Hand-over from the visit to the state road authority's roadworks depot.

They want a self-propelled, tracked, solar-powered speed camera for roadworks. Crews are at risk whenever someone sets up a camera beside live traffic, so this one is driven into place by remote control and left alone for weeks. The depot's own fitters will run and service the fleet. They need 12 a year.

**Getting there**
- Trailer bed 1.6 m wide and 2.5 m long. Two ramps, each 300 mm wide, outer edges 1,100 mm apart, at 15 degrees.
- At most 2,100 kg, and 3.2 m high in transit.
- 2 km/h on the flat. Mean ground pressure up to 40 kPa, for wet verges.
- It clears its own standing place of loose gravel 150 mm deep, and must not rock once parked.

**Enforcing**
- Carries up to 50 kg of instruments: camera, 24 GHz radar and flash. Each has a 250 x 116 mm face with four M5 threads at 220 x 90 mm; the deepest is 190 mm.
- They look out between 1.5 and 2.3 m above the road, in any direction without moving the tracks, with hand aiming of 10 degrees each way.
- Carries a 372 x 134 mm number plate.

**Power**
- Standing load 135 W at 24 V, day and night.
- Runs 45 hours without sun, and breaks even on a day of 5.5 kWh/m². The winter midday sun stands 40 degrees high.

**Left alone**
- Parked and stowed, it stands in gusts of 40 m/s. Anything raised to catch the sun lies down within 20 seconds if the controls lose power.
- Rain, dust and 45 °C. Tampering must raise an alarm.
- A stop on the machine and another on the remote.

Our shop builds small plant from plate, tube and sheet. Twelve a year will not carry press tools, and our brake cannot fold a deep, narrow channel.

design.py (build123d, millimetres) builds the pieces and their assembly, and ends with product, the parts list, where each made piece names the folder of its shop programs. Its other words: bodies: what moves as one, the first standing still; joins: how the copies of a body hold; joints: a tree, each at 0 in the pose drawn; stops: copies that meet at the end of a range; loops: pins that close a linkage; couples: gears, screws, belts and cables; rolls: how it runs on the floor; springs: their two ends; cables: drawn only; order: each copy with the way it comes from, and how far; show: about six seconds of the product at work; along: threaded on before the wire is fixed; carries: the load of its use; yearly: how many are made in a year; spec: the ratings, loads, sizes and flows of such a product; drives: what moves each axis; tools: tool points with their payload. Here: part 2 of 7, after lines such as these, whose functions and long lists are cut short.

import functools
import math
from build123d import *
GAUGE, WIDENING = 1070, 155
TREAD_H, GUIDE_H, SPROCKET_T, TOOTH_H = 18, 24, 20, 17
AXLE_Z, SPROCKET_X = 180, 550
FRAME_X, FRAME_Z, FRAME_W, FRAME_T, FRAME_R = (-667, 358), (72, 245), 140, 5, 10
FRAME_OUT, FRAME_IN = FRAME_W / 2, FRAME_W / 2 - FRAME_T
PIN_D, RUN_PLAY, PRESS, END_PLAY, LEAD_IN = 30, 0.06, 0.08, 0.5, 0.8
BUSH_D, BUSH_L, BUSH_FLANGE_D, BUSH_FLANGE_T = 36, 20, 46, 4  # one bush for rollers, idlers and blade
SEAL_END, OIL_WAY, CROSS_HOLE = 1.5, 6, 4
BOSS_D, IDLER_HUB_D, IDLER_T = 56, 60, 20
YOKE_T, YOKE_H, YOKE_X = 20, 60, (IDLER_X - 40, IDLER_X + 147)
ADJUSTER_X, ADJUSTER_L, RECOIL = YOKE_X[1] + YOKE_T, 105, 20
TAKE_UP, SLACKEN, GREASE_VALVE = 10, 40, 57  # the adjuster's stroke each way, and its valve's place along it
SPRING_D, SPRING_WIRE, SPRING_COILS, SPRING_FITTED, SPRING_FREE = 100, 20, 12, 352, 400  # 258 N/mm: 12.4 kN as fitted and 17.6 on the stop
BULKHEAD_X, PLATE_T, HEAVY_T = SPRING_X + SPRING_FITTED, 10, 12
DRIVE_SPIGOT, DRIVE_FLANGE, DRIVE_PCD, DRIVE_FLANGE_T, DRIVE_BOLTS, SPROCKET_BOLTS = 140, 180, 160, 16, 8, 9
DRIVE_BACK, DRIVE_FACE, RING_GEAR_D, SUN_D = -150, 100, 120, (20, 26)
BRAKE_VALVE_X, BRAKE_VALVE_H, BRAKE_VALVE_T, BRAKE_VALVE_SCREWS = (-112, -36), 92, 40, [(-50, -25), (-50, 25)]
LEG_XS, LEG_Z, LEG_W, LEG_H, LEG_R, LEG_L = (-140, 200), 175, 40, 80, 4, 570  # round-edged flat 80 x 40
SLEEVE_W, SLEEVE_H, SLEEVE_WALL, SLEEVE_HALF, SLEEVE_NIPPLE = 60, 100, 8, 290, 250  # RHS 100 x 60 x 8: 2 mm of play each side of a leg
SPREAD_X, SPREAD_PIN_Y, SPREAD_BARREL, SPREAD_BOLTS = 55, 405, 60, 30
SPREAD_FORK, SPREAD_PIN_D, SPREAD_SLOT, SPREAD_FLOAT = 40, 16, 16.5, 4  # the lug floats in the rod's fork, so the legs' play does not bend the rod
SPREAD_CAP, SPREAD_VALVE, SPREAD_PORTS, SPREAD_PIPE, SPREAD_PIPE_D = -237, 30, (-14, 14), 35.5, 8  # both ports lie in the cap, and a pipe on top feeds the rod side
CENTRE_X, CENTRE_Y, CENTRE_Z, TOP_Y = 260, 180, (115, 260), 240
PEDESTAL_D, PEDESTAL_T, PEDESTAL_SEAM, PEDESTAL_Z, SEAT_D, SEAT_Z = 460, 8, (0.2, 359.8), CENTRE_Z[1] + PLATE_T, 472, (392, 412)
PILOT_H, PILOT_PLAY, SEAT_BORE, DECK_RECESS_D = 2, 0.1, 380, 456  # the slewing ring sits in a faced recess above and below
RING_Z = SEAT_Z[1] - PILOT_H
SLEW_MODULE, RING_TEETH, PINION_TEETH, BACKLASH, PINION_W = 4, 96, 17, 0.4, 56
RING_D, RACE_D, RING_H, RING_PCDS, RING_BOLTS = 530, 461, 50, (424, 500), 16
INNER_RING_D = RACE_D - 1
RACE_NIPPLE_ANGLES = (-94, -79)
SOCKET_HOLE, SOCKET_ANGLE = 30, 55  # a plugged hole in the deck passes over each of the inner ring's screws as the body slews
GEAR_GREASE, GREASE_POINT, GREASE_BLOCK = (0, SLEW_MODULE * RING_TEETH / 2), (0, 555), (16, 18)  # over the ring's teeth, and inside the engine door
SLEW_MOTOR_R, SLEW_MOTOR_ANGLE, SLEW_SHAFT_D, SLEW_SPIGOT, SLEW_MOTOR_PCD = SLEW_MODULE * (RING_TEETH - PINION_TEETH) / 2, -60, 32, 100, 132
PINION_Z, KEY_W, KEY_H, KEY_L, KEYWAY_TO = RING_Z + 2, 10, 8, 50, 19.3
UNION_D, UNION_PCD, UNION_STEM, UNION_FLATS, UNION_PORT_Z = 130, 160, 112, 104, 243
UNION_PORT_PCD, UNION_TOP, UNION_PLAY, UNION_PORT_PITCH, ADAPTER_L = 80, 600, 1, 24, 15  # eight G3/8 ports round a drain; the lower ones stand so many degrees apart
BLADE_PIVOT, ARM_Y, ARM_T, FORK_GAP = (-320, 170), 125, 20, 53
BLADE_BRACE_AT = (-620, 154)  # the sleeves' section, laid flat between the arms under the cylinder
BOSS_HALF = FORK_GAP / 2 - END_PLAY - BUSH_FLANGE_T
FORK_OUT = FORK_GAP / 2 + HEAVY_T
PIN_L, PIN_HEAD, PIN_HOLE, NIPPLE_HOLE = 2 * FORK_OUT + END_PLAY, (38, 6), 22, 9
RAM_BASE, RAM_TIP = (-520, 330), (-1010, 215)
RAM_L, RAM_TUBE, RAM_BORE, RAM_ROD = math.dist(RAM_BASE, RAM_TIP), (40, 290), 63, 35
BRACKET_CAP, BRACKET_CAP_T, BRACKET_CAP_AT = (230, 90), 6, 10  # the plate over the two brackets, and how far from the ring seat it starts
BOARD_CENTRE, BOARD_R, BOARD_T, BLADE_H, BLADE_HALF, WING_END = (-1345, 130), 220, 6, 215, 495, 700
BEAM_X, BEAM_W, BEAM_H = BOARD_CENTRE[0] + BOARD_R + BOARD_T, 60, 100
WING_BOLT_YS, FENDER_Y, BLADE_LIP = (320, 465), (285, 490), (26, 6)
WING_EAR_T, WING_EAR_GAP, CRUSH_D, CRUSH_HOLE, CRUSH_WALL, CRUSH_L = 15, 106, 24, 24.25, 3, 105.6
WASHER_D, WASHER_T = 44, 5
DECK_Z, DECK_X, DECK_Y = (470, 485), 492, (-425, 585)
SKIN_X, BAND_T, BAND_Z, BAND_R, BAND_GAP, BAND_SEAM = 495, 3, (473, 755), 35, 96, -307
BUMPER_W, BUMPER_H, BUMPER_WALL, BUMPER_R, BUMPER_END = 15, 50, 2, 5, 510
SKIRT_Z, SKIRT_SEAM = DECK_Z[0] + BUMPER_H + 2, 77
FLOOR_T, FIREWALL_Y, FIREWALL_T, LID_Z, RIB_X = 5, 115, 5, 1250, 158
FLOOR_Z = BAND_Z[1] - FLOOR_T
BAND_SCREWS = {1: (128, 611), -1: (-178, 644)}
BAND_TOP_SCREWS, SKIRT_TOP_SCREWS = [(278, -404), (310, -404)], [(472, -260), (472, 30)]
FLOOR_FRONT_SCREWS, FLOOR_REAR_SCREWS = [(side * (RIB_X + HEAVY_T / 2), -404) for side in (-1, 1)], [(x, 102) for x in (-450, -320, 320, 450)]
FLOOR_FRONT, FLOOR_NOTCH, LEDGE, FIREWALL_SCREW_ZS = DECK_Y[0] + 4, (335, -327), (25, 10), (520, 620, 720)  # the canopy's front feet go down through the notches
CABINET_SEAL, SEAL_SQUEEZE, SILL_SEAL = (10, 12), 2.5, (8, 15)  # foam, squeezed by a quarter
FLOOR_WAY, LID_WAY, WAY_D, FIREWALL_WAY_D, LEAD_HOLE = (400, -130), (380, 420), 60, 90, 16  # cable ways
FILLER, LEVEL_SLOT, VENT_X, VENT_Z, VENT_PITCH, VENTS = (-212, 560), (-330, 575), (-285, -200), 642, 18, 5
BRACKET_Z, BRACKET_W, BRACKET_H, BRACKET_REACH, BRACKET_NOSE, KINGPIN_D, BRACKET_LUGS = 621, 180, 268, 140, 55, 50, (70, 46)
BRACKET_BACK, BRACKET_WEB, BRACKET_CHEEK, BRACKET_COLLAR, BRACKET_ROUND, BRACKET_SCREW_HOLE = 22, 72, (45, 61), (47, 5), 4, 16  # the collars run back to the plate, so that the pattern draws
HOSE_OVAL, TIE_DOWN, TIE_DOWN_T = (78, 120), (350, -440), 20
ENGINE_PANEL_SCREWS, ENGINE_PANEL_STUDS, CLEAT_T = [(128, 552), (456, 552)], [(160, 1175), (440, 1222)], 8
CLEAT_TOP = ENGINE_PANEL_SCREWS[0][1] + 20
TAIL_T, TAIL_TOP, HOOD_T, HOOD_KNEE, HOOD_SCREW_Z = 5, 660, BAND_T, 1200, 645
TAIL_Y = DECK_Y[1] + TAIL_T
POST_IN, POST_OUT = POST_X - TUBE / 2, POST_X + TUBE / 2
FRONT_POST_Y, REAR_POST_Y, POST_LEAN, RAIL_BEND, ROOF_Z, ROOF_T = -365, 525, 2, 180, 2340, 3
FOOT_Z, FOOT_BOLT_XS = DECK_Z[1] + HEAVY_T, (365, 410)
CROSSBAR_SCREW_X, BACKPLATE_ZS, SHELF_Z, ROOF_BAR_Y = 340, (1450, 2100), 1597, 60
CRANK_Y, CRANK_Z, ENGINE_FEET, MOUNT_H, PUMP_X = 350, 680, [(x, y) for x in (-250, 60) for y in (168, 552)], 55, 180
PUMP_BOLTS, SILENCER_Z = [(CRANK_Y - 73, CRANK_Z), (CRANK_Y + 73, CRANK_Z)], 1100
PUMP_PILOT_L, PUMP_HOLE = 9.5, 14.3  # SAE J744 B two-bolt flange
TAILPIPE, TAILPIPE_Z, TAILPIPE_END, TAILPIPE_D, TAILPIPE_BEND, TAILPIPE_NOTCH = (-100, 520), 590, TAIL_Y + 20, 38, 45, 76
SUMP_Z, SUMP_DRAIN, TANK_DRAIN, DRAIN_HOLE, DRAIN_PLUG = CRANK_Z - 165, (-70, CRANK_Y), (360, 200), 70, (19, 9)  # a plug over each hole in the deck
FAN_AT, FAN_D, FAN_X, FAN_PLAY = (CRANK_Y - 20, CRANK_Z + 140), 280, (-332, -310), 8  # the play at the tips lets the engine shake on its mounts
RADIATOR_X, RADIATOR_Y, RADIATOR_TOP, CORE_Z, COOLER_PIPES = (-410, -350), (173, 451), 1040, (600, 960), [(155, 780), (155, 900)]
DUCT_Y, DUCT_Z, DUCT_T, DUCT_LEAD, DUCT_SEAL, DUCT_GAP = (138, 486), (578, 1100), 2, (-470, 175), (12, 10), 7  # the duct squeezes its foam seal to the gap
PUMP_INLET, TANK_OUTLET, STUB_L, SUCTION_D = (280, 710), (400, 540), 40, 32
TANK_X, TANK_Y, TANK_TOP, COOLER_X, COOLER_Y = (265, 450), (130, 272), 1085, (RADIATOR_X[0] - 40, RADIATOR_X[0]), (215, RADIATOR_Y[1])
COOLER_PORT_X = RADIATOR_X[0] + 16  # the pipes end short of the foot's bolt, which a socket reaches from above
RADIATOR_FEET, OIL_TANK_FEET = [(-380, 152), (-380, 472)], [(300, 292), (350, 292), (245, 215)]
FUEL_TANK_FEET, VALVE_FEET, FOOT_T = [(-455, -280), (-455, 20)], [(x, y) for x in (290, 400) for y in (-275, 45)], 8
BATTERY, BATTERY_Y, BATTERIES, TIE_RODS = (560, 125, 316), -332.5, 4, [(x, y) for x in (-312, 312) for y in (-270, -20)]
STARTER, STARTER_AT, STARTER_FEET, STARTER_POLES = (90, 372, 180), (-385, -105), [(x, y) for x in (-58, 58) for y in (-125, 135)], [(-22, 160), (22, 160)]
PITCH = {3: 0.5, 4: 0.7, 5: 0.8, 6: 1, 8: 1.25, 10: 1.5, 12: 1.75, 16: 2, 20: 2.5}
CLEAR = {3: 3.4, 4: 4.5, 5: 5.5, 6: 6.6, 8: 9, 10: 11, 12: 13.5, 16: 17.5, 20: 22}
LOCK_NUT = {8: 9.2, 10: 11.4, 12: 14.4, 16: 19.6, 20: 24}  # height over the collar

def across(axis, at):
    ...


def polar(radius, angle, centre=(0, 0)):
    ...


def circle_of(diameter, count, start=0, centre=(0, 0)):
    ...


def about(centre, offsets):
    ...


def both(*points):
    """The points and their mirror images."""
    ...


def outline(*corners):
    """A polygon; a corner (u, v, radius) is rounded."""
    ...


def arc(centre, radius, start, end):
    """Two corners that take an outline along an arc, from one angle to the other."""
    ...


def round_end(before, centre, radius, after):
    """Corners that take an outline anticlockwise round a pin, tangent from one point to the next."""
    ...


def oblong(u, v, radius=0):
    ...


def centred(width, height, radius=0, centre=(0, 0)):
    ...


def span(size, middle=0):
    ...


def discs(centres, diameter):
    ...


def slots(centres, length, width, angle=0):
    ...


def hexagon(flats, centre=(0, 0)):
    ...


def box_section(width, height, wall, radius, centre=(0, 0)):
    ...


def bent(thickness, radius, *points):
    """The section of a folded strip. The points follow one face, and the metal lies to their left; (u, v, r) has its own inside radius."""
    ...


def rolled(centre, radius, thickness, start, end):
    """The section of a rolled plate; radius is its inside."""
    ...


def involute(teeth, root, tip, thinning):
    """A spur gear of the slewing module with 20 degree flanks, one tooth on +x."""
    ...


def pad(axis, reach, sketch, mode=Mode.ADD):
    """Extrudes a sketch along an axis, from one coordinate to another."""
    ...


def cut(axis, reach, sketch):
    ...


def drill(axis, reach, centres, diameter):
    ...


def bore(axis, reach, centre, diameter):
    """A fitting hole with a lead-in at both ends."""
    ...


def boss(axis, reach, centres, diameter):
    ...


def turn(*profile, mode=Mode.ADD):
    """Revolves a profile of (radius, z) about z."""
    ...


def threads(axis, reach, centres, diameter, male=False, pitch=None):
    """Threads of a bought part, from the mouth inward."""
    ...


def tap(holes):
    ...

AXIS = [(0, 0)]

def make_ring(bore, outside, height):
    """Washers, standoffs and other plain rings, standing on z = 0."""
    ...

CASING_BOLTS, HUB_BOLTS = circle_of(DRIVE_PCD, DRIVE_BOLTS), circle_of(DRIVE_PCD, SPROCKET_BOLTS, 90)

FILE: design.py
# The tie rod is long enough for its nut to go fully on, and come off, with the spring at its free length.
ADJUSTER_END, ADJUSTER_THREAD_L = ADJUSTER_L + SPRING_FREE + HEAVY_T + LOCK_NUT[20], SPRING_FREE - SPRING_FITTED + LOCK_NUT[20] + 8
ADJUSTER_THREAD, ADJUSTER_STUD = threads("z", (ADJUSTER_END, ADJUSTER_END - ADJUSTER_THREAD_L), AXIS, 20, True), threads("z", (0, 1 - YOKE_T), AXIS, 16, True)
ADJUSTER_PISTON = (ADJUSTER_L - 10, ADJUSTER_L)


def make_track_adjuster():
    """The grease cylinder's barrel with its valve, the spring's seat and pilot, and the tie rod that preloads the spring. A tab under the frame's top keeps it from turning."""
    pilot, mouth, seat = ADJUSTER_L + SPRING_FITTED - RECOIL, SLACKEN + 1, (ADJUSTER_L - 15, ADJUSTER_L)
    gland, bottom = ADJUSTER_PISTON[0] - TAKE_UP, ADJUSTER_PISTON[1] + SLACKEN
    with BuildPart() as adjuster:
        turn((16.05, mouth), (28, mouth), (28, pilot), (10, pilot), (10, ADJUSTER_END), (0, ADJUSTER_END), (0, bottom), (20.05, bottom), (20.05, gland), (16.05, gland))
        pad("z", seat, discs(AXIS, SPRING_D) + centred(60, 2 * (FRAME_Z[1] - FRAME_T - AXLE_Z - END_PLAY), 6) - discs(AXIS, 50))
        pad("x", (20, 46), hexagon(22, (0, GREASE_VALVE)))
        boss("x", (46, 58), [(0, GREASE_VALVE)], 8)
        tap(ADJUSTER_THREAD)
    return adjuster.part


def make_adjuster_rod():
    """Grease behind its piston pushes the yoke out; with the valve opened it goes back, and the belt comes off."""
    low, high = ADJUSTER_PISTON
    with BuildPart() as rod:
        turn((0, 0), (16, 0), (16, low), (20, low), (20, high), (0, high))
        tap(ADJUSTER_STUD)
    return rod.part


def make_recoil_spring():
    return make_ring(SPRING_D - 2 * SPRING_WIRE, SPRING_D, SPRING_FITTED)


# The final drive, along z outboard: swash-plate motor, disc brake
CASING_THREADS = threads("z", (-FRAME_OUT, DRIVE_FLANGE_T - FRAME_OUT), CASING_BOLTS, 10) + threads("z", (DRIVE_BACK, DRIVE_BACK + 16), BRAKE_VALVE_SCREWS, 8)
HUB_THREADS = threads("z", (-SPROCKET_T / 2, -SPROCKET_T / 2 - DRIVE_FLANGE_T), HUB_BOLTS, 10)


def make_drive_casing():
    spigot, face = (DRIVE_SPIGOT - RUN_PLAY) / 2, -FRAME_OUT
    with BuildPart() as casing:
        turn((0, DRIVE_BACK), (spigot - 3, DRIVE_BACK), (spigot, DRIVE_BACK + 3), (spigot, face), (DRIVE_FLANGE / 2, face), (DRIVE_FLANGE / 2, face + DRIVE_FLANGE_T), (66, face + DRIVE_FLANGE_T), (66, -45), (40, -45), (40, 12),
             (24, 12), (24, 21), (8.05, 21), (8.05, -60), (42, -60), (42, -131), (8.05, -131), (8.05, -143), (0, -143))
        pad("y", span(56), outline((-30, -60), (-30, -63), (30, -78), (30, -60)))  # swash plate
        drill("z", (-80, -60), AXIS, 16.1)
        tap(CASING_THREADS)
    return casing.part


def make_drive_hub():
    r, seat = (DRIVE_SPIGOT - RUN_PLAY) / 2, -SPROCKET_T / 2
    with BuildPart() as hub:
        turn((55, -44), (r, -44), (r, seat - DRIVE_FLANGE_T), (DRIVE_FLANGE / 2, seat - DRIVE_FLANGE_T), (DRIVE_FLANGE / 2, seat), (r, seat), (r, DRIVE_FACE - 4), (r - 4, DRIVE_FACE), (r - 8, DRIVE_FACE), (r - 8, DRIVE_FACE - 2),
             (0, DRIVE_FACE - 2), (0, 86), (RING_GEAR_D / 2, 86), (RING_GEAR_D / 2, 12), (55, 12))
        plugs = [polar(45, 85), polar(45, -45)]
        boss("z", (DRIVE_FACE - 2, DRIVE_FACE + 1), plugs, 17)
        for plug in plugs:
            cut("z", (DRIVE_FACE - 4, DRIVE_FACE + 1), hexagon(6, plug))
        tap(HUB_THREADS)
    return hub.part


def make_drive_rotor():
    """Motor shaft with its barrel, nine pistons and the first sun."""
    with BuildPart() as rotor:
        turn((0, -142), (8, -142), (8, -130.8), (32, -130.8), (32, -92), (8, -92), (8, 60), (SUN_D[0] / 2, 60), (SUN_D[0] / 2, 85.5), (0, 85.5))
        boss("z", (-92, -79), circle_of(44, 9), 11)
    return rotor.part


def planets(sun, reach, start):
    centres = circle_of((RING_GEAR_D + sun) / 2, 3, start)
    boss("z", reach, centres, (RING_GEAR_D - sun) / 2 - 0.4)


def make_drive_first_stage():
    """Three planets on a turning carrier, with the second sun."""
    with BuildPart() as stage:
        turn((8.05, 22), (SUN_D[1] / 2, 22), (SUN_D[1] / 2, 51), (48, 51), (48, 59), (8.05, 59))
        planets(SUN_D[0], (59, 80), 30)
    return stage.part


def make_drive_second_stage():
    """Three planets on a carrier that is splined to the casing."""
    with BuildPart() as stage:
        turn((24, 12), (50, 12), (50, 21), (24, 21))
        planets(SUN_D[1], (21, 50), 90)
    return stage.part


def make_drive_brake():
    with BuildPart() as brake:
        turn((32.5, -128), (42, -128), (42, -96), (32.5, -96))
        for z in range(-112, -98, 4):
            turn((32, z), (39, z), (39, z + 2), (32, z + 2), mode=Mode.SUBTRACT)
    return brake.part


def make_hub_bearing_inner():
    with BuildPart() as ring:
        turn((40, 0), (46, 0), (46, 4), (50, 4, 3), (50, 12, 3), (46, 12), (46, 16), (40, 16))
    return ring.part


def make_hub_bearing_outer():
    with BuildPart() as ring:
        turn((48, 0), (55, 0), (55, 16), (48, 16), (48, 12.05), (50.05, 12.05), (50.05, 3.95), (48, 3.95))
    return ring.part


def make_face_seal():
    return make_ring(80, 109.8, 14)


def make_brake_valve():
    """Counterbalance valve on the motor's back; the travel hoses enter at its front."""
    with BuildPart() as valve:
        pad("z", (DRIVE_BACK - BRAKE_VALVE_T, DRIVE_BACK), oblong(BRAKE_VALVE_X, span(BRAKE_VALVE_H), 4))
        for y in (-20, 20):
            pad("x", (BRAKE_VALVE_X[0] - 1, BRAKE_VALVE_X[0]), hexagon(19, (y, DRIVE_BACK - 30)))
        drill("z", (DRIVE_BACK - BRAKE_VALVE_T, DRIVE_BACK), BRAKE_VALVE_SCREWS, CLEAR[8])
    return valve.part


# ---------------------------------------------------------------- centre frame
SPREAD_FLANGE = [(u, v) for u in (-SPREAD_BOLTS, SPREAD_BOLTS) for v in (-SPREAD_BOLTS, SPREAD_BOLTS)]
SEAT_BOLTS, DECK_BOLTS, UNION_BOLTS = circle_of(RING_PCDS[0], RING_BOLTS), circle_of(RING_PCDS[1], RING_BOLTS, 180 / RING_BOLTS), circle_of(UNION_PCD, 4, 45)


def make_cross_tube():
    """Its leg enters at +y, where it has a grease nipple."""
    with BuildPart() as tube:
        pad("y", span(2 * SLEEVE_HALF), box_section(SLEEVE_W, SLEEVE_H, SLEEVE_WALL, 2 * SLEEVE_WALL))
        drill("z", (0, SLEEVE_H / 2), [(0, SLEEVE_NIPPLE)], 6)
    return tube.part


def make_centre_side():
    reach = (CENTRE_Y - PLATE_T, CENTRE_Y)
    with BuildPart() as side:
        pad("y", reach, oblong(span(2 * CENTRE_X), CENTRE_Z))
        for pair in both(((LEG_XS[1] - LEG_XS[0]) / 2, LEG_Z)):
            cut("y", reach, centred(2 * SLEEVE_W + 0.4, SLEEVE_H + 0.4, 2 * SLEEVE_WALL, pair))
        cut("y", reach, discs([(SPREAD_X, LEG_Z)], SPREAD_BARREL + 2) + slots([(SPREAD_X, LEG_Z + SPREAD_PIPE / 2)], SPREAD_PIPE + SPREAD_PIPE_D + 4, SPREAD_PIPE_D + 4, 90))
        drill("y", reach, about((SPREAD_X, LEG_Z), SPREAD_FLANGE), 10)
    return side.part


def make_centre_end():
    reach = (CENTRE_X, CENTRE_X + PLATE_T)
    with BuildPart() as end:
        pad("x", reach, oblong(span(2 * CENTRE_Y), CENTRE_Z))
        cut("x", reach, slots(both((62, UNION_PORT_Z - 6)), 60, 30))  # hoses
    return end.part


def make_centre_top():
    reach = (CENTRE_Z[1], PEDESTAL_Z)
    x = CENTRE_X + PLATE_T
    with BuildPart() as top:
        pad("z", reach, outline((-x, -CENTRE_Y), (-120, -TOP_Y, 60), (120, -TOP_Y, 60), (x, -CENTRE_Y), (x, CENTRE_Y), (120, TOP_Y, 60), (-120, TOP_Y, 60), (-x, CENTRE_Y)))
        drill("z", reach, AXIS, UNION_D + 1)
        drill("z", reach, UNION_BOLTS, 10)
    return top.part


def make_pedestal():
    """Rolled from one strip, with its seam at the rear."""
    with BuildPart() as pedestal:
        pad("z", (PEDESTAL_Z, SEAT_Z[0]), rolled((0, 0), PEDESTAL_D / 2 - PEDESTAL_T, PEDESTAL_T, *PEDESTAL_SEAM))
    return pedestal.part


def make_ring_seat():
    with BuildPart() as seat:
        boss("z", SEAT_Z, AXIS, SEAT_D)
        drill("z", SEAT_Z, AXIS, SEAT_BORE)
        drill("z", (RING_Z, SEAT_Z[1]), AXIS, INNER_RING_D + PILOT_PLAY)
        drill("z", SEAT_Z, SEAT_BOLTS, 12)
    return seat.part


def make_blade_lug():
    root, z = -CENTRE_X - PLATE_T, BLADE_PIVOT[1]
    with BuildPart() as lug:
        pad("y", span(HEAVY_T), outline(*round_end((root, z + 70), BLADE_PIVOT, 38, (root, z - 50))))
        bore("y", span(HEAVY_T), BLADE_PIVOT, PIN_D)
    return lug.part


RAM_BRACKET_TOP, RAM_BRACKET_R = (-math.sqrt(SEAT_D**2 - FORK_GAP**2) / 2, SEAT_Z[1] - 5), 38


def make_ram_bracket():
    """Bears on the ring seat, in line with the cylinder, and is welded on down the pedestal and over the frame's top."""
    front, seat, shell = -CENTRE_X - PLATE_T, RAM_BRACKET_TOP[0], -math.sqrt(PEDESTAL_D**2 - FORK_GAP**2) / 2
    with BuildPart() as bracket:
        pad("y", span(HEAVY_T), outline(*round_end(RAM_BRACKET_TOP, RAM_BASE, RAM_BRACKET_R, (front, CENTRE_Z[1])), (front, PEDESTAL_Z), (shell, PEDESTAL_Z), (shell, SEAT_Z[0]), (seat, SEAT_Z[0])))
        bore("y", span(HEAVY_T), RAM_BASE, PIN_D)
    return bracket.part


def make_bracket_cap():
    """Ties the two ram brackets along their top edges, and keeps spoil off the cylinder's eye."""
    length, width = BRACKET_CAP
    with BuildPart() as cap:
        pad("z", (0, BRACKET_CAP_T), oblong((-BRACKET_CAP_AT - length, -BRACKET_CAP_AT), span(width), 8))
    return cap.part


def make_spreader_barrel():
    """Track-widening cylinder, along z from its flange's face, with y up. The check valves and both hose adapters lie in line behind the barrel, so it goes in through the frame's side."""
    r, valves = SPREAD_BARREL / 2, (SPREAD_CAP, SPREAD_CAP + SPREAD_VALVE)
    with BuildPart() as barrel:
        turn((0, SPREAD_CAP), (r, SPREAD_CAP), (r, 0), (24, 0), (24, 20), (12.55, 20), (12.55, -10), (25, -10), (25, -40 - WIDENING), (0, -40 - WIDENING))
        pad("z", (0, HEAVY_T), centred(84, 84, 10))
        drill("z", (0, HEAVY_T), AXIS, 25.1)
        drill("z", (0, HEAVY_T), SPREAD_FLANGE, CLEAR[10])
        pad("z", valves, slots([(0, SPREAD_PIPE / 2)], SPREAD_PIPE + SPREAD_PIPE_D + 1, SPREAD_PIPE_D + 1, 90))
        boss("z", (valves[1], 0), [(0, SPREAD_PIPE)], SPREAD_PIPE_D)
        for y in SPREAD_PORTS:
            pad("z", (SPREAD_CAP - ADAPTER_L, SPREAD_CAP), hexagon(19, (0, y)))
    return barrel.part


def make_spreader_rod():
    pin = SPREAD_PIN_Y - CENTRE_Y
    with BuildPart() as rod:
        turn((0, -40), (24.95, -40), (24.95, -10), (12.5, -10), (12.5, pin - 40), (0, pin - 40))
        pad("y", span(SPREAD_FORK), outline((-20, pin - 42), (20, pin - 42), (20, pin + 20, 19), (-20, pin + 20, 19)))
        cut("y", span(HEAVY_T + 2 * SPREAD_FLOAT), oblong(span(40), (pin - 26, pin + 20)))
        drill("y", span(SPREAD_FORK), [(0, pin)], SPREAD_PIN_D)
    return rod.part


RACE_Z, RING_TOP = RING_Z + 30, DECK_Z[0] + PILOT_H
RACE_NIPPLES = [Location(Plane((*polar(RING_D / 2 - 1, angle), RACE_Z), z_dir=(*polar(1, angle), 0))) for angle in RACE_NIPPLE_ANGLES]
OUTER_RING_THREADS = threads("z", (RING_TOP, RING_TOP - 28), DECK_BOLTS, 12) + [{"male": False, "d": 6, "pitch": PITCH[6], "from": tuple(seat.position), "to": tuple((seat * Pos(0, 0, -8)).position)} for seat in RACE_NIPPLES]


def make_slewing_ring_inner():
    pitch, r, low, high = SLEW_MODULE * RING_TEETH / 2, INNER_RING_D / 2, RING_Z, RING_Z + RING_H
    with BuildPart() as ring:
        turn((pitch - 6, low), (r, low), (r, RACE_Z - 8), (r + 8, RACE_Z), (r, RACE_Z + 8), (r, high), (pitch - 6, high))
        cut("z", (low, high), involute(RING_TEETH, pitch - 0.8 * SLEW_MODULE, pitch + 1.25 * SLEW_MODULE, 0))
        drill("z", (low, high), SEAT_BOLTS, CLEAR[12])
        drill("z", (high - 13, high), SEAT_BOLTS, 20)
    return ring.part


def make_slewing_ring_outer():
    r, low, high = RACE_D / 2 - 0.4, RING_TOP - RING_H, RING_TOP
    with BuildPart() as ring:
        turn((r, low), (RING_D / 2, low), (RING_D / 2, high), (r, high), (r, RACE_Z + 8), (r + 8, RACE_Z), (r, RACE_Z - 8))
        for seat in RACE_NIPPLES:
            extrude(seat * discs(AXIS, 14), amount=2, mode=Mode.SUBTRACT)
        tap(OUTER_RING_THREADS)
    return ring.part


def make_union_body():
    r, rim = (UNION_D - 0.2) / 2, UNION_PCD / 2 + 13
    with BuildPart() as union:
        turn((0, UNION_PORT_Z - 15), (r, UNION_PORT_Z - 15), (r, PEDESTAL_Z), (rim, PEDESTAL_Z), (rim, PEDESTAL_Z + HEAVY_T), (r, PEDESTAL_Z + HEAVY_T), (r, 440), (30.05, 440), (30.05, 312), (35, 312), (35, 300), (0, 300))
        drill("z", (PEDESTAL_Z, PEDESTAL_Z + HEAVY_T), UNION_BOLTS, CLEAR[10])
    return union.part


def make_union_stem():
    """Its flats stand loosely in the deck, which turns it and does not push it aside."""
    with BuildPart() as stem:
        turn((0, 300.1), (34.9, 300.1), (34.9, 311.9), (30, 311.9), (30, 440.1), (UNION_STEM / 2, 440.1), (UNION_STEM / 2, UNION_TOP - 2), (UNION_STEM / 2 - 2, UNION_TOP), (0, UNION_TOP))
        for side in (-1, 1):
            cut("z", (DECK_Z[0] - 8, UNION_TOP), centred(20, UNION_STEM, 0, (side * (UNION_FLATS / 2 + 10), 0)))
    return stem.part


# ---------------------------------------------------------------- blade
BOARD_BACK = BOARD_R + BOARD_T
BOARD_ANGLES = (-math.degrees(math.asin(BOARD_CENTRE[1] / BOARD_BACK)), math.degrees(math.asin((BLADE_H - BOARD_CENTRE[1]) / BOARD_BACK)))
BEAM_BACK, BEAM_Z = BEAM_X + BEAM_W, span(BEAM_H, BOARD_CENTRE[1])
WING_BOLTS = [(BEAM_X + BEAM_W / 2, y) for y in WING_BOLT_YS]
WING_Y = (BLADE_HALF + 2, WING_END - PLATE_T)


def mouldboard(length):
    with BuildPart() as board:
        pad("y", span(length), rolled(BOARD_CENTRE, BOARD_R, BOARD_T, *BOARD_ANGLES))
    return board.part


def make_mouldboard():
    return mouldboard(2 * BLADE_HALF)


def make_wing_board():
    return mouldboard(WING_Y[1] - WING_Y[0])


def lip(length):
    """The flat bar on a board's top edge, from the board's face backward."""
    with BuildPart() as bar:
        pad("y", span(length), oblong((0, BLADE_LIP[0]), (0, BLADE_LIP[1])))
    return bar.part


def make_blade_lip():
    return lip(2 * BLADE_HALF)


def make_wing_lip():
    return lip(WING_Y[1] - WING_Y[0])


def make_blade_beam():
    with BuildPart() as beam:
        pad("y", span(2 * BLADE_HALF), box_section(BEAM_W, BEAM_H, FRAME_T, 2 * FRAME_T, (BEAM_X + BEAM_W / 2, BOARD_CENTRE[1])))
        drill("z", BEAM_Z, [(x, side * y) for x, y in WING_BOLTS for side in (-1, 1)], CRUSH_HOLE)
    return beam.part


def make_crush_sleeve():
    """Welded through the beam and proud of it, so that a wing's bolt clamps on solid steel and the ears clear the beam."""
    return make_ring(CRUSH_D - 2 * CRUSH_WALL, CRUSH_D, CRUSH_L)


def make_blade_arm():
    """Its front end rises over the beam as a rib."""
    with BuildPart() as arm:
        pad("y", span(ARM_T), outline(*round_end((BEAM_BACK, BEAM_Z[0] + 10), BLADE_PIVOT, 43, (BEAM_BACK + 90, BEAM_Z[1] - 5, 80)), (BEAM_X + 10, BLADE_H + 5), (BEAM_X + 10, BEAM_Z[1]), (BEAM_BACK, BEAM_Z[1])))
        drill("y", span(ARM_T), [BLADE_PIVOT], BOSS_D + 0.3)
    return arm.part


def make_blade_brace():
    """Ties the two arms against twist when one corner of the blade carries the machine."""
    with BuildPart() as brace:
        pad("y", span(2 * ARM_Y - ARM_T), box_section(SLEEVE_H, SLEEVE_W, SLEEVE_WALL, 2 * SLEEVE_WALL, BLADE_BRACE_AT))
    return brace.part


def make_arm_boss():
    r, seat, half = BOSS_D / 2, BUSH_D / 2, BOSS_HALF
    with BuildPart() as hub:
        turn((seat + 1, -half), (r - 1, -half), (r, 1 - half), (r, half - 1), (r - 1, half), (seat + 1, half), (seat, half - 1), (seat, 1 - half))
    return hub.part


def make_ram_lug():
    with BuildPart() as lug:
        pad("y", span(HEAVY_T), outline((BEAM_X + 10, BEAM_Z[1]), (BEAM_BACK, BEAM_Z[1]), *round_end((BEAM_BACK, BEAM_Z[0] + 10), RAM_TIP, 38, (BEAM_X + 10, BLADE_H + 10))))
        bore("y", span(HEAVY_T), RAM_TIP, PIN_D)
    return lug.part


def make_blade_fender():
    """Keeps spoil that spills over the blade off the track."""
    with BuildPart() as fender:
        pad("y", span(FENDER_Y[1] - FENDER_Y[0]), bent(FRAME_T, FRAME_R, (BEAM_BACK - 12, BLADE_H + 12), (BEAM_BACK, BLADE_H - 12), (BEAM_BACK, 76), (BEAM_BACK + 58, 14)))
    return fender.part

def make_wing_ear():
    """Lies on the beam's crush sleeves, where the wing is bolted, and is welded to the wing."""
    board = BOARD_CENTRE[0] + math.sqrt(BOARD_BACK**2 - (WING_EAR_GAP / 2) ** 2)
    start, back, reach = WING_BOLT_YS[0] - 30, BEAM_BACK - 2, span(WING_EAR_T)
    with BuildPart() as ear:
        pad("z", reach, outline((BEAM_X + 2, start, 8), (back, start, 8), (back, BLADE_HALF + 40), (BEAM_BACK - 20, WING_Y[1]), (board, WING_Y[1]), (board, WING_Y[0] + 4), (BEAM_X + 2, WING_Y[0] + 4)))
        drill("z", reach, WING_BOLTS, CLEAR[16])
    return ear.part


def make_wing_end():
    low, high = (polar(BOARD_R, angle, BOARD_CENTRE) for angle in BOARD_ANGLES)
    with BuildPart() as end:
        pad("y", span(PLATE_T), outline((low[0], 0), (BEAM_BACK - 30, 0), (BEAM_BACK - 10, 60, 20), (BEAM_BACK + 2, BLADE_H + 12, 30), (high[0], BLADE_H + 2), high, *arc(BOARD_CENTRE, BOARD_R, *BOARD_ANGLES[::-1]), low))
        cut("y", span(PLATE_T), slots([(BEAM_X + 22, BOARD_CENTRE[1] + 10)], 56, 30, 90))
    return end.part


def make_blade_pin():
    """The head bears on z = 0."""
    r, head, height = (PIN_D - RUN_PLAY) / 2, PIN_HEAD[0] / 2, PIN_HEAD[1]
    with BuildPart() as pin:
        turn((0, -PIN_L), (r - 1, -PIN_L), (r, 1 - PIN_L), (r, 0), (head, 0), (head, height - 1), (head - 1, height), (0, height))
        drill("z", (-PIN_L, PIN_HOLE - PIN_L), AXIS, 10)
        drill("z", (height - NIPPLE_HOLE, height), AXIS, 6)
        drill("z", (-FORK_OUT - CROSS_HOLE, height), AXIS, 6 - PITCH[6])  # grease way
        drill("x", span(PIN_D), [(0, -FORK_OUT)], CROSS_HOLE)
    return pin.part


def make_end_washer():
    return make_ring(CLEAR[10], WASHER_D, WASHER_T)


def make_ram_barrel():
    """Blade cylinder, along z from its base pin, with the load-holding valve on top."""
    (cap, gland), r = RAM_TUBE, RAM_BORE / 2
    with BuildPart() as barrel:
        turn((0, cap), (r + 5, cap), (r + 5, gland - 30), (r + 8, gland - 30), (r + 8, gland), (RAM_ROD / 2 + 0.05, gland), (RAM_ROD / 2 + 0.05, gland - 40), (r, gland - 40), (r, gland - 190), (0, gland - 190))
        pad("y", span(FORK_GAP - 2 * END_PLAY), outline((24, cap), *round_end((-24, cap), (0, 0), 28, (24, cap))[:-1]))
        drill("y", span(FORK_GAP), AXIS, PIN_D)
        pad("z", (110, 190), oblong((r, r + 34), span(44), 4))
    return barrel.part


def make_ram_rod():
    piston = RAM_TUBE[1] - 136
    with BuildPart() as rod:
        turn((0, piston), (RAM_BORE / 2 - 0.05, piston), (RAM_BORE / 2 - 0.05, piston + 32), (RAM_ROD / 2, piston + 32), (RAM_ROD / 2, RAM_L - 20), (0, RAM_L - 20))
        boss("y", span(FORK_GAP - 2 * END_PLAY), [(0, RAM_L)], 56)
        drill("y", span(FORK_GAP), [(0, RAM_L)], PIN_D)
    return rod.part


# ---------------------------------------------------------------- deck and slew drive
SLEW_MOTOR = polar(SLEW_MOTOR_R, SLEW_MOTOR_ANGLE)
SLEW_MOTOR_BOLTS = circle_of(SLEW_MOTOR_PCD, 4, 45)
RING_SOCKET = polar(RING_PCDS[0] / 2, SOCKET_ANGLE)
FOOT_BOLTS = both(*[(x, y) for x in FOOT_BOLT_XS for y in (FRONT_POST_Y, REAR_POST_Y)])
WALL_Y = (DECK_Y[0], DECK_Y[0] + HEAVY_T)
BAND_Y, BAND_TOP = DECK_Y[0] - BAND_T, BAND_Z[1] - BAND_T
BAND_FLANGE, SKIRT_FLANGE = (BAND_TOP_SCREWS[0][0] - 12, BAND_TOP_SCREWS[1][0] + 12), (BAND_SEAM + 15, SKIRT_SEAM - 15)


def make_deck():
    """The ring's recess and the slew motor's bore are cut in one set-up, which fixes the pinion's mesh."""
    front, rear = DECK_Y
    with BuildPart() as deck:
        pad("z", DECK_Z, outline((-DECK_X, front, BAND_R), (DECK_X, front, BAND_R), (DECK_X, rear, 12), (-DECK_X, rear, 12)))
        cut("z", DECK_Z, discs(AXIS, UNION_STEM + 2 * UNION_PLAY) & centred(UNION_FLATS + 2 * UNION_PLAY, 2 * UNION_STEM))
        cut("z", (DECK_Z[0], RING_TOP), discs(AXIS, RING_D + PILOT_PLAY) - discs(AXIS, DECK_RECESS_D))
        drill("z", DECK_Z, [SLEW_MOTOR], SLEW_SPIGOT)
        drill("z", DECK_Z, [SUMP_DRAIN, TANK_DRAIN], DRAIN_HOLE)
        drill("z", DECK_Z, [RING_SOCKET], SOCKET_HOLE)
        drill("z", DECK_Z, [GEAR_GREASE, GREASE_POINT], 6)
        drill("z", DECK_Z, DECK_BOLTS, CLEAR[12])
        drill("z", DECK_Z, about(SLEW_MOTOR, SLEW_MOTOR_BOLTS) + FOOT_BOLTS, 12)
        drill("z", DECK_Z, ENGINE_FEET, 10)
        drill("z", DECK_Z, RADIATOR_FEET + OIL_TANK_FEET + FUEL_TANK_FEET + VALVE_FEET, 8)
    return deck.part


def make_front_wall():
    edge, ear = RIB_X + HEAVY_T, BAND_SCREWS[-1]
    with BuildPart() as wall:
        pad("y", WALL_Y, outline((-edge, DECK_Z[1]), (edge, DECK_Z[1]), (edge, FLOOR_Z), (ear[0] - 20, FLOOR_Z), (ear[0] - 20, ear[1] - 22), (-edge, ear[1] - 22)))
        cut("y", WALL_Y, slots([(0, BRACKET_Z + 10)], *HOSE_OVAL[::-1], 90))
        drill("y", WALL_Y, BAND_SCREWS.values(), 8)
    return wall.part


def make_deck_rib():
    with BuildPart() as rib:
        pad("x", span(HEAVY_T), oblong((WALL_Y[1], FIREWALL_Y), (DECK_Z[1], FLOOR_Z)))
        cut("x", span(HEAVY_T), oblong((-260, 80), (550, 725), 40))  # hose way
        cut("x", span(HEAVY_T), oblong((FIREWALL_Y - LEDGE[0] - 6, FIREWALL_Y), (FLOOR_Z - LEDGE[1] - 6, FLOOR_Z)))
        drill("z", (FLOOR_Z - 16, FLOOR_Z), [(0, FLOOR_FRONT_SCREWS[0][1])], 6)
        drill("y", (FIREWALL_Y - 20, FIREWALL_Y), [(0, z) for z in FIREWALL_SCREW_ZS], 6)
    return rib.part


FIREWALL_WAYS, FIREWALL_SCREWS = both((225, 680))[::-1], both(*[(RIB_X + HEAVY_T / 2, z) for z in FIREWALL_SCREW_ZS])


def make_firewall():
    """Stands on the deck and is screwed to the ribs, so that the deck's weldment is low enough to be machined upside down."""
    reach = (FIREWALL_Y, FIREWALL_Y + FIREWALL_T)
    with BuildPart() as wall:
        pad("y", reach, oblong(span(2 * (POST_OUT - 1)), (DECK_Z[1], LID_Z)))
        for side in (-1, 1):
            cut("y", reach, centred(2 * CLEAT_T + 2, 2 * (CLEAT_TOP + 2 - DECK_Z[1]), 0, (side * DECK_X, DECK_Z[1])))
        drill("y", reach, FIREWALL_WAYS, FIREWALL_WAY_D)
        drill("y", reach, FIREWALL_SCREWS, CLEAR[6])
    return wall.part


def make_floor_ledge():
    """Welded across the firewall; the floor's rear edge lies on it, bedded in sealant."""
    width, height = LEDGE
    with BuildPart() as ledge:
        pad("x", span(2 * (POST_OUT - 1)), oblong((FIREWALL_Y - width, FIREWALL_Y), (FLOOR_Z - height, FLOOR_Z)))
        drill("z", (FLOOR_Z - height, FLOOR_Z), FLOOR_REAR_SCREWS, 6)
    return ledge.part


def make_panel_cleat():
    with BuildPart() as cleat:
        pad("x", span(CLEAT_T), oblong((ENGINE_PANEL_SCREWS[0][0] - 20, REAR_POST_Y - 40), (DECK_Z[1], CLEAT_TOP)))
        drill("x", span(CLEAT_T), ENGINE_PANEL_SCREWS, 8)
    return cleat.part


def make_side_bumper():
    with BuildPart() as bumper:
        pad("y", (BAND_SEAM + 1, BUMPER_END), box_section(BUMPER_W, BUMPER_H, BUMPER_WALL, BUMPER_R, (0, DECK_Z[0] + BUMPER_H / 2)))
    return bumper.part


def make_corner_bumper():
    x, y = SKIN_X + PLATE_T, BAND_Y - PLATE_T
    with BuildPart() as bumper:
        pad("z", span(BUMPER_H), bent(PLATE_T, BAND_R + BAND_T, (x - 100, y), (x, y), (x, BAND_SEAM - 1)))
    return bumper.part


def make_tail_guard():
    x, start = DECK_X + TAIL_T, BUMPER_END + 4
    with BuildPart() as guard:
        pad("z", (DECK_Z[0], TAIL_TOP), bent(TAIL_T, 10, (x, start), (x, TAIL_Y), (-x, TAIL_Y), (-x, start)))
        cut("x", span(2 * x), outline((start, TAIL_TOP - 62), (start + 58, TAIL_TOP), (start, TAIL_TOP)))
        cut("y", (DECK_Y[1], TAIL_Y), slots([(TAILPIPE[0], TAIL_TOP)], 2 * (TAIL_TOP - TAILPIPE_Z) + TAILPIPE_NOTCH, TAILPIPE_NOTCH, 90))  # the tailpipe is lowered into it
        drill("y", (DECK_Y[1], TAIL_Y), both((CROSSBAR_SCREW_X, HOOD_SCREW_Z)), 6)
    return guard.part


def make_tie_down():
    with BuildPart() as lug:
        pad("z", (-TIE_DOWN_T, 0), outline(*round_end((-75, 110), (0, 0), 62, (75, 110))))
        cut("z", (-TIE_DOWN_T, 0), slots([(0, -14)], 70, 44))
    return lug.part


def boom_bracket_casting(stock=0):
    """The excavator's boom bracket as it is cast: a back plate, two lugs with collars round the kingpin, and two cheeks between them. z points forward from its back, which may carry stock."""
    x, y, draft, (collar, proud) = BRACKET_W / 2, BRACKET_H / 2, math.tan(math.radians(1.5)), BRACKET_COLLAR
    tip, low, high = BRACKET_REACH + BRACKET_NOSE + 1, BRACKET_LUGS[0] - y, y - BRACKET_LUGS[1]

    def tapered(sides, top):
        """Two faces that close in from the back."""
        return [(sides[0] - stock * draft, -stock), (sides[1] + stock * draft, -stock), (sides[1] - top * draft, top), (sides[0] + top * draft, top)]

    def tongue(sides, root, shoulder, nose, radius):
        """Its flanks rise with the draft to a shoulder, and close in from there on a round nose."""
        knee = root - shoulder * draft
        with BuildPart() as lug:
            pad("y", span(2 * BRACKET_H), outline((-root - 20 * draft, -20), (root + 20 * draft, -20), *round_end((knee, shoulder), (0, BRACKET_REACH), nose, (-knee, shoulder))))
            pad("x", span(2 * BRACKET_W), outline(*tapered(sides, tip)), Mode.INTERSECT)
            fillet([edge for face in lug.faces().filter_by(lambda face: abs(face.normal_at().Y) > 0.9) for edge in face.edges() if edge.center().Z > 1], radius)
        return lug.part

    def cheek(side):
        with BuildPart() as web:
            start, end = low - 3 * proud, high + 3 * proud
            pad("x", span(2 * BRACKET_W), outline((start, -stock), (end, -stock), (end - 2, BRACKET_WEB + 52), (high + 2, BRACKET_WEB + 52), (high, BRACKET_WEB, 48), (low, BRACKET_WEB, 48), (low - 2, BRACKET_WEB + 52), (start + 2, BRACKET_WEB + 52)))
            pad("y", span(2 * BRACKET_H), outline(*tapered(sorted(side * u for u in BRACKET_CHEEK), tip)), Mode.INTERSECT)
            fillet([edge for edge in web.edges() if low - 1.99 < edge.center().Y < high + 1.99 and edge.center().Z > 1 and abs(edge.center().X) > sum(BRACKET_CHEEK) / 2 + 1], BRACKET_ROUND)
        return web.part

    def collared(start, end):
        parts = [tongue((start + proud, end - proud), x - 2, 40, BRACKET_NOSE, BRACKET_ROUND), tongue((start, end), collar + 18, -10, collar, 1)]
        with BuildPart() as lug:
            add(parts)
            fillet([edge for edge in lug.edges(Select.NEW) if edge.center().Z > 1], BRACKET_ROUND / 2)
        return lug.part

    lugs = [collared(-y, low), collared(high, y)]
    cheeks = [cheek(side) for side in (-1, 1)]
    with BuildPart() as casting:
        loft([across("z", z) * centred(BRACKET_W - 2 * z * draft, BRACKET_H - 2 * z * draft, 10) for z in (-stock, BRACKET_BACK)])
        add(cheeks)
        fillet(casting.edges(Select.NEW).filter_by_position(Axis.Z, BRACKET_BACK - 0.01, BRACKET_BACK + 0.01).filter_by(Axis.Y), BRACKET_ROUND)
        add(lugs)
        width, height = HOSE_OVAL
        loft([across("z", z) * slots([(0, 10)], height + 0.16 * z, width + 0.16 * z, 90) for z in (-stock, BRACKET_BACK)], mode=Mode.SUBTRACT)
    return casting.part


def bracket_screws():
    """A seat on the right flank of each lug, beside the kingpin's bore."""
    root = Vector(BRACKET_W / 2 - 2 - 40 * math.tan(math.radians(1.5)), 0, 40)
    reach = root - Vector(0, 0, BRACKET_REACH)
    slope = math.atan2(reach.Z, reach.X) + math.acos(BRACKET_NOSE / reach.length)
    flank = Vector(math.cos(slope), 0, math.sin(slope))
    seat = Vector(0, 0, BRACKET_REACH) + flank * BRACKET_NOSE + Vector(0, 15, 0).cross(flank)
    return [Plane(seat + Vector(0, y, 0), z_dir=flank) for y in ((BRACKET_LUGS[0] - BRACKET_H) / 2, (BRACKET_H - BRACKET_LUGS[1]) / 2)]


def make_boom_bracket():
    with BuildPart() as bracket:
        add(boom_bracket_casting())
        drill("y", span(BRACKET_H), [(0, BRACKET_REACH)], KINGPIN_D)
        for seat in bracket_screws():
            extrude(seat * discs(AXIS, 8), amount=-BRACKET_SCREW_HOLE, mode=Mode.SUBTRACT)
    return bracket.part


def make_floor():
    x, notch, rear, reach = POST_OUT - 1, FLOOR_NOTCH, FIREWALL_Y - 0.5, (FLOOR_Z, BAND_Z[1])
    with BuildPart() as floor:
        pad("z", reach, outline((-notch[0], FLOOR_FRONT), (notch[0], FLOOR_FRONT), (*notch, 8), (x, notch[1]), (x, rear), (-x, rear), (-x, notch[1]), (-notch[0], notch[1], 8)))
        drill("z", reach, FLOOR_FRONT_SCREWS + FLOOR_REAR_SCREWS, CLEAR[6])
        drill("z", reach, both(*BAND_TOP_SCREWS, *SKIRT_TOP_SCREWS), 5)
        drill("z", reach, about(STARTER_AT, STARTER_FEET), 6)
        drill("z", reach, TIE_RODS, 8)
        drill("z", reach, [FLOOR_WAY], WAY_D)
    return floor.part


def make_cabinet_seal():
    """One closed run of foam, at its free size: round the floor's edge and its notches, up the firewall's sides and along its top. The canopy's sill, side frames and lid close on it."""
    (width, height), (notch_x, notch_y), low = CABINET_SEAL, FLOOR_NOTCH, BAND_Z[1]
    x, top = POST_OUT + SEAL_SQUEEZE, LID_Z + SEAL_SQUEEZE
    half = [(notch_x, FLOOR_FRONT), (notch_x, notch_y), (x, notch_y), (x, FIREWALL_Y)]
    with BuildPart() as seal:
        pad("z", (low, low + height), bent(width, 2, *[(-u, v) for u, v in half[::-1]], *half))
        pad("y", (FIREWALL_Y - height, FIREWALL_Y), oblong(span(2 * x), (low, top)) - oblong(span(2 * (x - width)), (low, top - width)))
        for side in (-1, 1):  # where it rides over the flanges of band and skirt
            cut("z", (low, low + BAND_T), oblong(sorted(side * u for u in BAND_FLANGE), (FLOOR_FRONT, FLOOR_FRONT + width)))
            cut("z", (low, low + BAND_T), oblong(span(width, side * (x - width / 2)), SKIRT_FLANGE))
    return seal.part


def make_slew_pinion():
    pitch = SLEW_MODULE * PINION_TEETH / 2
    with BuildPart() as pinion:
        pad("z", (0, PINION_W), involute(PINION_TEETH, pitch - 1.25 * SLEW_MODULE, pitch + SLEW_MODULE, BACKLASH))
        bore("z", (0, PINION_W), (0, 0), SLEW_SHAFT_D)
        cut("z", (0, PINION_W), oblong((0, KEYWAY_TO), span(KEY_W)))  # DIN 6885 keyway for a 32 shaft
    return pinion.part


def make_slew_motor():
    """Orbital motor with a spring-applied brake; its flange stands on z = 0."""
    with BuildPart() as motor:
        turn((20.05, -12), ((SLEW_SPIGOT - 0.1) / 2, -12), ((SLEW_SPIGOT - 0.1) / 2, 0), (52, 0), (52, 95), (44, 100), (44, 225), (40, 230), (0, 230), (0, 60.2), (26, 60.2), (26, 49.8), (20.05, 49.8))
        pad("z", (0, 16), centred(118, 118, 14) - discs(AXIS, 60))
        pad("z", (140, 215), oblong((30, 56), span(70), 4))
        drill("z", (0, 16), SLEW_MOTOR_BOLTS, CLEAR[12])
    return motor.part


SLEW_SHAFT_THREAD = threads("z", (0.5, 24), AXIS, 10)
KEY_SEAT = SLEW_SHAFT_D / 2 - 5


def make_slew_motor_shaft():
    """z = 0 at the pinion's underside."""
    top, r = DECK_Z[1] - PINION_Z + 60, (SLEW_SHAFT_D - 0.03) / 2
    with BuildPart() as shaft:
        turn((0, 0.5), (r - 1, 0.5), (r, 1.5), (r, PINION_W), (20, PINION_W), (20, top - 10), (25.9, top - 10), (25.9, top), (0, top))
        cut("x", (KEY_SEAT, SLEW_SHAFT_D), slots([(0, PINION_W / 2)], KEY_L, KEY_W, 90))
        tap(SLEW_SHAFT_THREAD)
    return shaft.part


def make_parallel_key():
    with BuildPart() as key:
        pad("x", (KEY_SEAT, KEY_SEAT + KEY_H), slots([(0, PINION_W / 2)], KEY_L, KEY_W - 0.02, 90))
    return key.part


GREASE_STUD, GREASE_SOCKET = threads("z", (0, -8), AXIS, 6, True), threads("z", (GREASE_BLOCK[1], GREASE_BLOCK[1] - 8), AXIS, 6)


def make_grease_elbow():
    """Ends the grease line over the slewing ring's teeth; the line comes from +y."""
    width, height = GREASE_BLOCK
    with BuildPart() as elbow:
        pad("z", (0, height), centred(width, width, 3))
        tap(GREASE_STUD)
        drill("z", (-8, height / 2 + 1.5), AXIS, 3)
        drill("y", (0, width / 2), [(0, height / 2)], 2.5)
    return elbow.part


def make_grease_block():
    """Carries the grease line's nipple; the line leaves toward -y."""
    width, height = GREASE_BLOCK
    with BuildPart() as block:
        pad("z", (0, height), centred(width, width, 3))
        tap(GREASE_STUD + GREASE_SOCKET)
        drill("z", (height / 2 - 1.5, height), AXIS, 3)
        drill("y", (-width / 2, 0), [(0, height / 2)], 2.5)
    return block.part


def make_blanking_plug():
    """Pushed into a socket's hole; its head stands on z = 0."""
    r = SOCKET_HOLE / 2
    with BuildPart() as plug:
        turn((0, 0), (r - 3, 0), (r - 3, -10), (r - 1, -10), (r + 0.2, -8), (r + 0.2, 0), (r + 3, 0), (r + 2, 3), (0, 3))
    return plug.part


# ---------------------------------------------------------------- power unit, all
MOUNT_TOP = DECK_Z[1] + MOUNT_H
MOUNT_THREADS = threads("z", (0, -14), AXIS, 10, True) + threads("z", (MOUNT_H, MOUNT_H - 18), AXIS, 10)
ENGINE_THREADS = threads("x", (PUMP_X, PUMP_X - 22), PUMP_BOLTS, 12)
CRANK = [(CRANK_Y, CRANK_Z)]


def make_engine_mount():
    with BuildPart() as mount:
        turn((0, 0), (30, 0), (30, 3), (25, MOUNT_H / 2, 60), (30, MOUNT_H - 3), (30, MOUNT_H), (0, MOUNT_H))
        tap(MOUNT_THREADS)
    return mount.part


def make_diesel_engine():
    """Three cylinders, with sump, flywheel housing, fan, alternator, starter, air cleaner and silencer. The tailpipe blows level and rearward, above and away from the tracks."""
    y, z = CRANK_Y, CRANK_Z
    with BuildPart() as engine:
        pad("x", (-260, 120), outline((y - 80, SUMP_Z, 15), (y + 80, SUMP_Z, 15), (y + 110, z - 70), (y + 110, z + 60), (y + 80, z + 110), (y + 80, z + 290), (y + 55, z + 335, 20), (y - 55, z + 335, 20), (y - 80, z + 290),
                                       (y - 80, z + 110), (y - 110, z + 60), (y - 110, z - 70)))
        boss("x", (120, PUMP_X), CRANK, 280)
        boss("x", (-290, -260), CRANK, 120)
        boss("x", (FAN_X[0], -260), [FAN_AT], 70)
        for blade in range(6):
            pad("x", FAN_X, outline(FAN_AT, polar(FAN_D / 2, 60 * blade, FAN_AT), polar(FAN_D / 2, 60 * blade + 36, FAN_AT)))
        pad("z", (SUMP_Z - DRAIN_PLUG[1], SUMP_Z), hexagon(DRAIN_PLUG[0], SUMP_DRAIN))
        boss("x", (-260, -130), [(y + 125, z + 190)], 115)
        boss("x", (-40, 120), [(y + 140, z + 20)], 80)
        boss("y", (y - 190, y - 100), [(-100, z)], 76)
        for side, reach in ((1, (-260, 60)), (-1, (-210, 35))):
            boss("x", reach, [(y + side * 120, SILENCER_Z)], 130)
            pad("x", span(44, -60), outline((y + side * 70, z + 230), (y + side * 135, z + 260), (y + side * 135, z + 380), (y + side * 95, z + 380), (y + side * 95, z + 285), (y + side * 70, z + 275)))
        boss("z", (TAILPIPE_Z + TAILPIPE_BEND, SILENCER_Z), [TAILPIPE], 50)  # lagged
        with BuildLine(across("x", TAILPIPE[0])) as pipe:
            FilletPolyline((TAILPIPE_END, TAILPIPE_Z), (TAILPIPE[1], TAILPIPE_Z), (TAILPIPE[1], z), radius=TAILPIPE_BEND)
        for d, mode in ((TAILPIPE_D, Mode.ADD), (TAILPIPE_D - 4, Mode.SUBTRACT)):
            sweep(across("y", TAILPIPE_END) * discs([(TAILPIPE[0], TAILPIPE_Z)], d), pipe.wire(), mode=mode)
        for x, foot in ENGINE_FEET:
            pad("z", (MOUNT_TOP, MOUNT_TOP + PLATE_T), oblong(span(64, x), sorted((y, foot + math.copysign(24, foot - y)))))
        drill("z", (MOUNT_TOP, MOUNT_TOP + PLATE_T), ENGINE_FEET, CLEAR[10])
        drill("x", (PUMP_X - PUMP_PILOT_L - 1, PUMP_X), CRANK, 101.6)  # SAE B pump pilot
        tap(ENGINE_THREADS)
    return engine.part


def make_hydraulic_pump():
    with BuildPart() as pump:
        boss("x", (PUMP_X - PUMP_PILOT_L, PUMP_X), CRANK, 101.55)
        pad("x", (PUMP_X, PUMP_X + 14), slots(CRANK, 174, 110))
        pad("x", (PUMP_X + 14, PUMP_X + 170), centred(100, 130, 30, CRANK[0]))
        boss("y", (CRANK_Y, CRANK_Y + 50 + STUB_L), [PUMP_INLET], SUCTION_D - 6)
        drill("x", (PUMP_X, PUMP_X + 14), PUMP_BOLTS, PUMP_HOLE)
    return pump.part


def feet(places, width, depth):
    """Mounting lugs that stand on the deck."""
    reach = (DECK_Z[1], DECK_Z[1] + FOOT_T)
    for place in places:
        pad("z", reach, centred(width, depth, 5, place))
    drill("z", reach, places, CLEAR[8])


def duct_outline(grow=0):
    return oblong((DUCT_Y[0] - grow, DUCT_Y[1] + grow), (DUCT_Z[0] - grow, DUCT_Z[1] + grow))


def make_radiator():
    """The baffle round its cold face meets the air duct, so that the fan can draw only outside air, and only through the core."""
    (cold, hot), (front, rear) = RADIATOR_X, RADIATOR_Y
    with BuildPart() as radiator:
        pad("x", RADIATOR_X, oblong(RADIATOR_Y, (DECK_Z[1], RADIATOR_TOP), 10))
        pad("x", (cold, cold + 3), duct_outline(DUCT_SEAL[0] / 2))
        drill("x", (cold, cold + 3), COOLER_PIPES, 20)
        for z in range(*CORE_Z, 24):
            cut("x", RADIATOR_X, oblong((front + 15, rear - 15), (z, z + 16)))
        boss("z", (RADIATOR_TOP, RADIATOR_TOP + 22), [((cold + hot) / 2, 410)], 45)
        feet(RADIATOR_FEET, 50, 44)
    return radiator.part


def make_fan_shroud():
    """A hood over the radiator's whole core, with a ring round the fan's tips."""
    hot, face, opening, wall = RADIATOR_X[1], FAN_X[0] + 14, FAN_D + 2 * FAN_PLAY, 2
    width, height = span(opening + 16, FAN_AT[0]), (CORE_Z[0] - 8, CORE_Z[1] + 16)
    with BuildPart() as shroud:
        pad("x", (hot, face), oblong(width, height, 8))
        cut("x", (hot + wall, face - wall), oblong((width[0] + wall, width[1] - wall), (height[0] + wall, height[1] - wall), 6))
        cut("x", (hot, hot + wall), oblong((RADIATOR_Y[0] + 10, RADIATOR_Y[1] - 10), CORE_Z))
        boss("x", (face, FAN_X[1] + 4), [FAN_AT], opening + 2 * wall)
        drill("x", (face - wall, FAN_X[1] + 4), [FAN_AT], opening)
    return shroud.part


def make_duct_seal():
    """At its free thickness, on the radiator's baffle."""
    width, thickness = DUCT_SEAL
    with BuildPart() as seal:
        pad("x", (RADIATOR_X[0] - thickness, RADIATOR_X[0]), duct_outline((width - DUCT_T) / 2) - duct_outline(-(width + DUCT_T) / 2))
    return seal.part


def make_air_duct():
    """Half of the duct, round its middle: the top and the front side. The hole takes the detector's lead; in the other half it lets rain out."""
    y, z = (DUCT_Y[1] - DUCT_Y[0]) / 2, (DUCT_Z[1] - DUCT_Z[0]) / 2
    with BuildPart() as duct:
        pad("x", (-DECK_X, RADIATOR_X[0] - DUCT_GAP), bent(DUCT_T, DUCT_T, (y - DUCT_T, z), (-y, z), (-y, DUCT_T - z)))
        drill("z", (z - DUCT_T, z), [(DUCT_LEAD[0], DUCT_LEAD[1] - sum(DUCT_Y) / 2)], LEAD_HOLE)
    return duct.part


def make_oil_cooler():
    """In the return line, ahead of the radiator in the fan's draught; its two pipes pass through the baffle."""
    x = sum(COOLER_X) / 2 - 6
    with BuildPart() as cooler:
        pad("x", COOLER_X, oblong(COOLER_Y, CORE_Z, 6))
        for z in range(CORE_Z[0] + 24, CORE_Z[1] - 24, 24):
            cut("x", COOLER_X, oblong((COOLER_Y[0] + 25, COOLER_Y[1] - 25), (z, z + 16)))
        for y, z in COOLER_PIPES:
            with BuildLine(across("z", z)) as pipe:
                FilletPolyline((COOLER_PORT_X, y), (x, y), (x, COOLER_Y[0]), radius=20)
            sweep(across("x", COOLER_PORT_X) * discs([(y, z)], 20), pipe.wire())
    return cooler.part


def make_oil_tank():
    """15 litres. The filler leans toward the engine door, and the return filter unscrews downward behind it."""
    rear = TANK_Y[1]
    with BuildPart() as tank:
        pad("z", (DECK_Z[1], TANK_TOP), oblong(TANK_X, TANK_Y, 14))
        extrude(Plane((400, rear - 50, TANK_TOP - 30), z_dir=(0, 1, 1)) * discs(AXIS, 60), amount=100)
        pad("z", (980, 1020), oblong((370, 430), (rear, rear + 80), 6))
        boss("z", (850, 980), [(400, rear + 48)], 76)
        boss("y", (rear, rear + STUB_L), [TANK_OUTLET], SUCTION_D - 6)
        pad("z", (DECK_Z[1] - DRAIN_PLUG[1], DECK_Z[1]), hexagon(DRAIN_PLUG[0], TANK_DRAIN))
        feet(OIL_TANK_FEET, 46, 46)
    return tank.part


def make_fuel_tank():
    """16 litres, pump-filled through a non-return neck in the base band; the level shows in a slot. Wells let a socket down to the slewing ring's bolts."""
    with BuildPart() as tank:
        pad("z", (DECK_Z[1] + 14, 640), oblong((-432, -176), (-325, 80), 25))
        pad("z", (DECK_Z[1], 640), oblong((-440, -285), (-300, 50), 5))
        pad("z", (520, 630), oblong((-338, -180), (-412, -300), 10))
        boss("y", (DECK_Y[0] + 1, -400), [FILLER], 58)
        drill("z", (DECK_Z[1], 640), [(x, y) for x, y in DECK_BOLTS if x < -176 and y < 80], 36)
        feet(FUEL_TANK_FEET, 44, 36)
        tap(FILLER_THREAD)
    return tank.part


FILLER_THREAD = threads("y", (DECK_Y[0] + 1, DECK_Y[0] + 21), [FILLER], 45, pitch=3)
CAP_THREAD = threads("z", (0, -16), AXIS, 45, True, 3)


def make_fuel_cap():
    with BuildPart() as cap:
        turn((0, 0), (41, 0), (41, 18, 4), (34, 20), (33, 34, 4), (0, 36))
        tap(CAP_THREAD)
    return cap.part
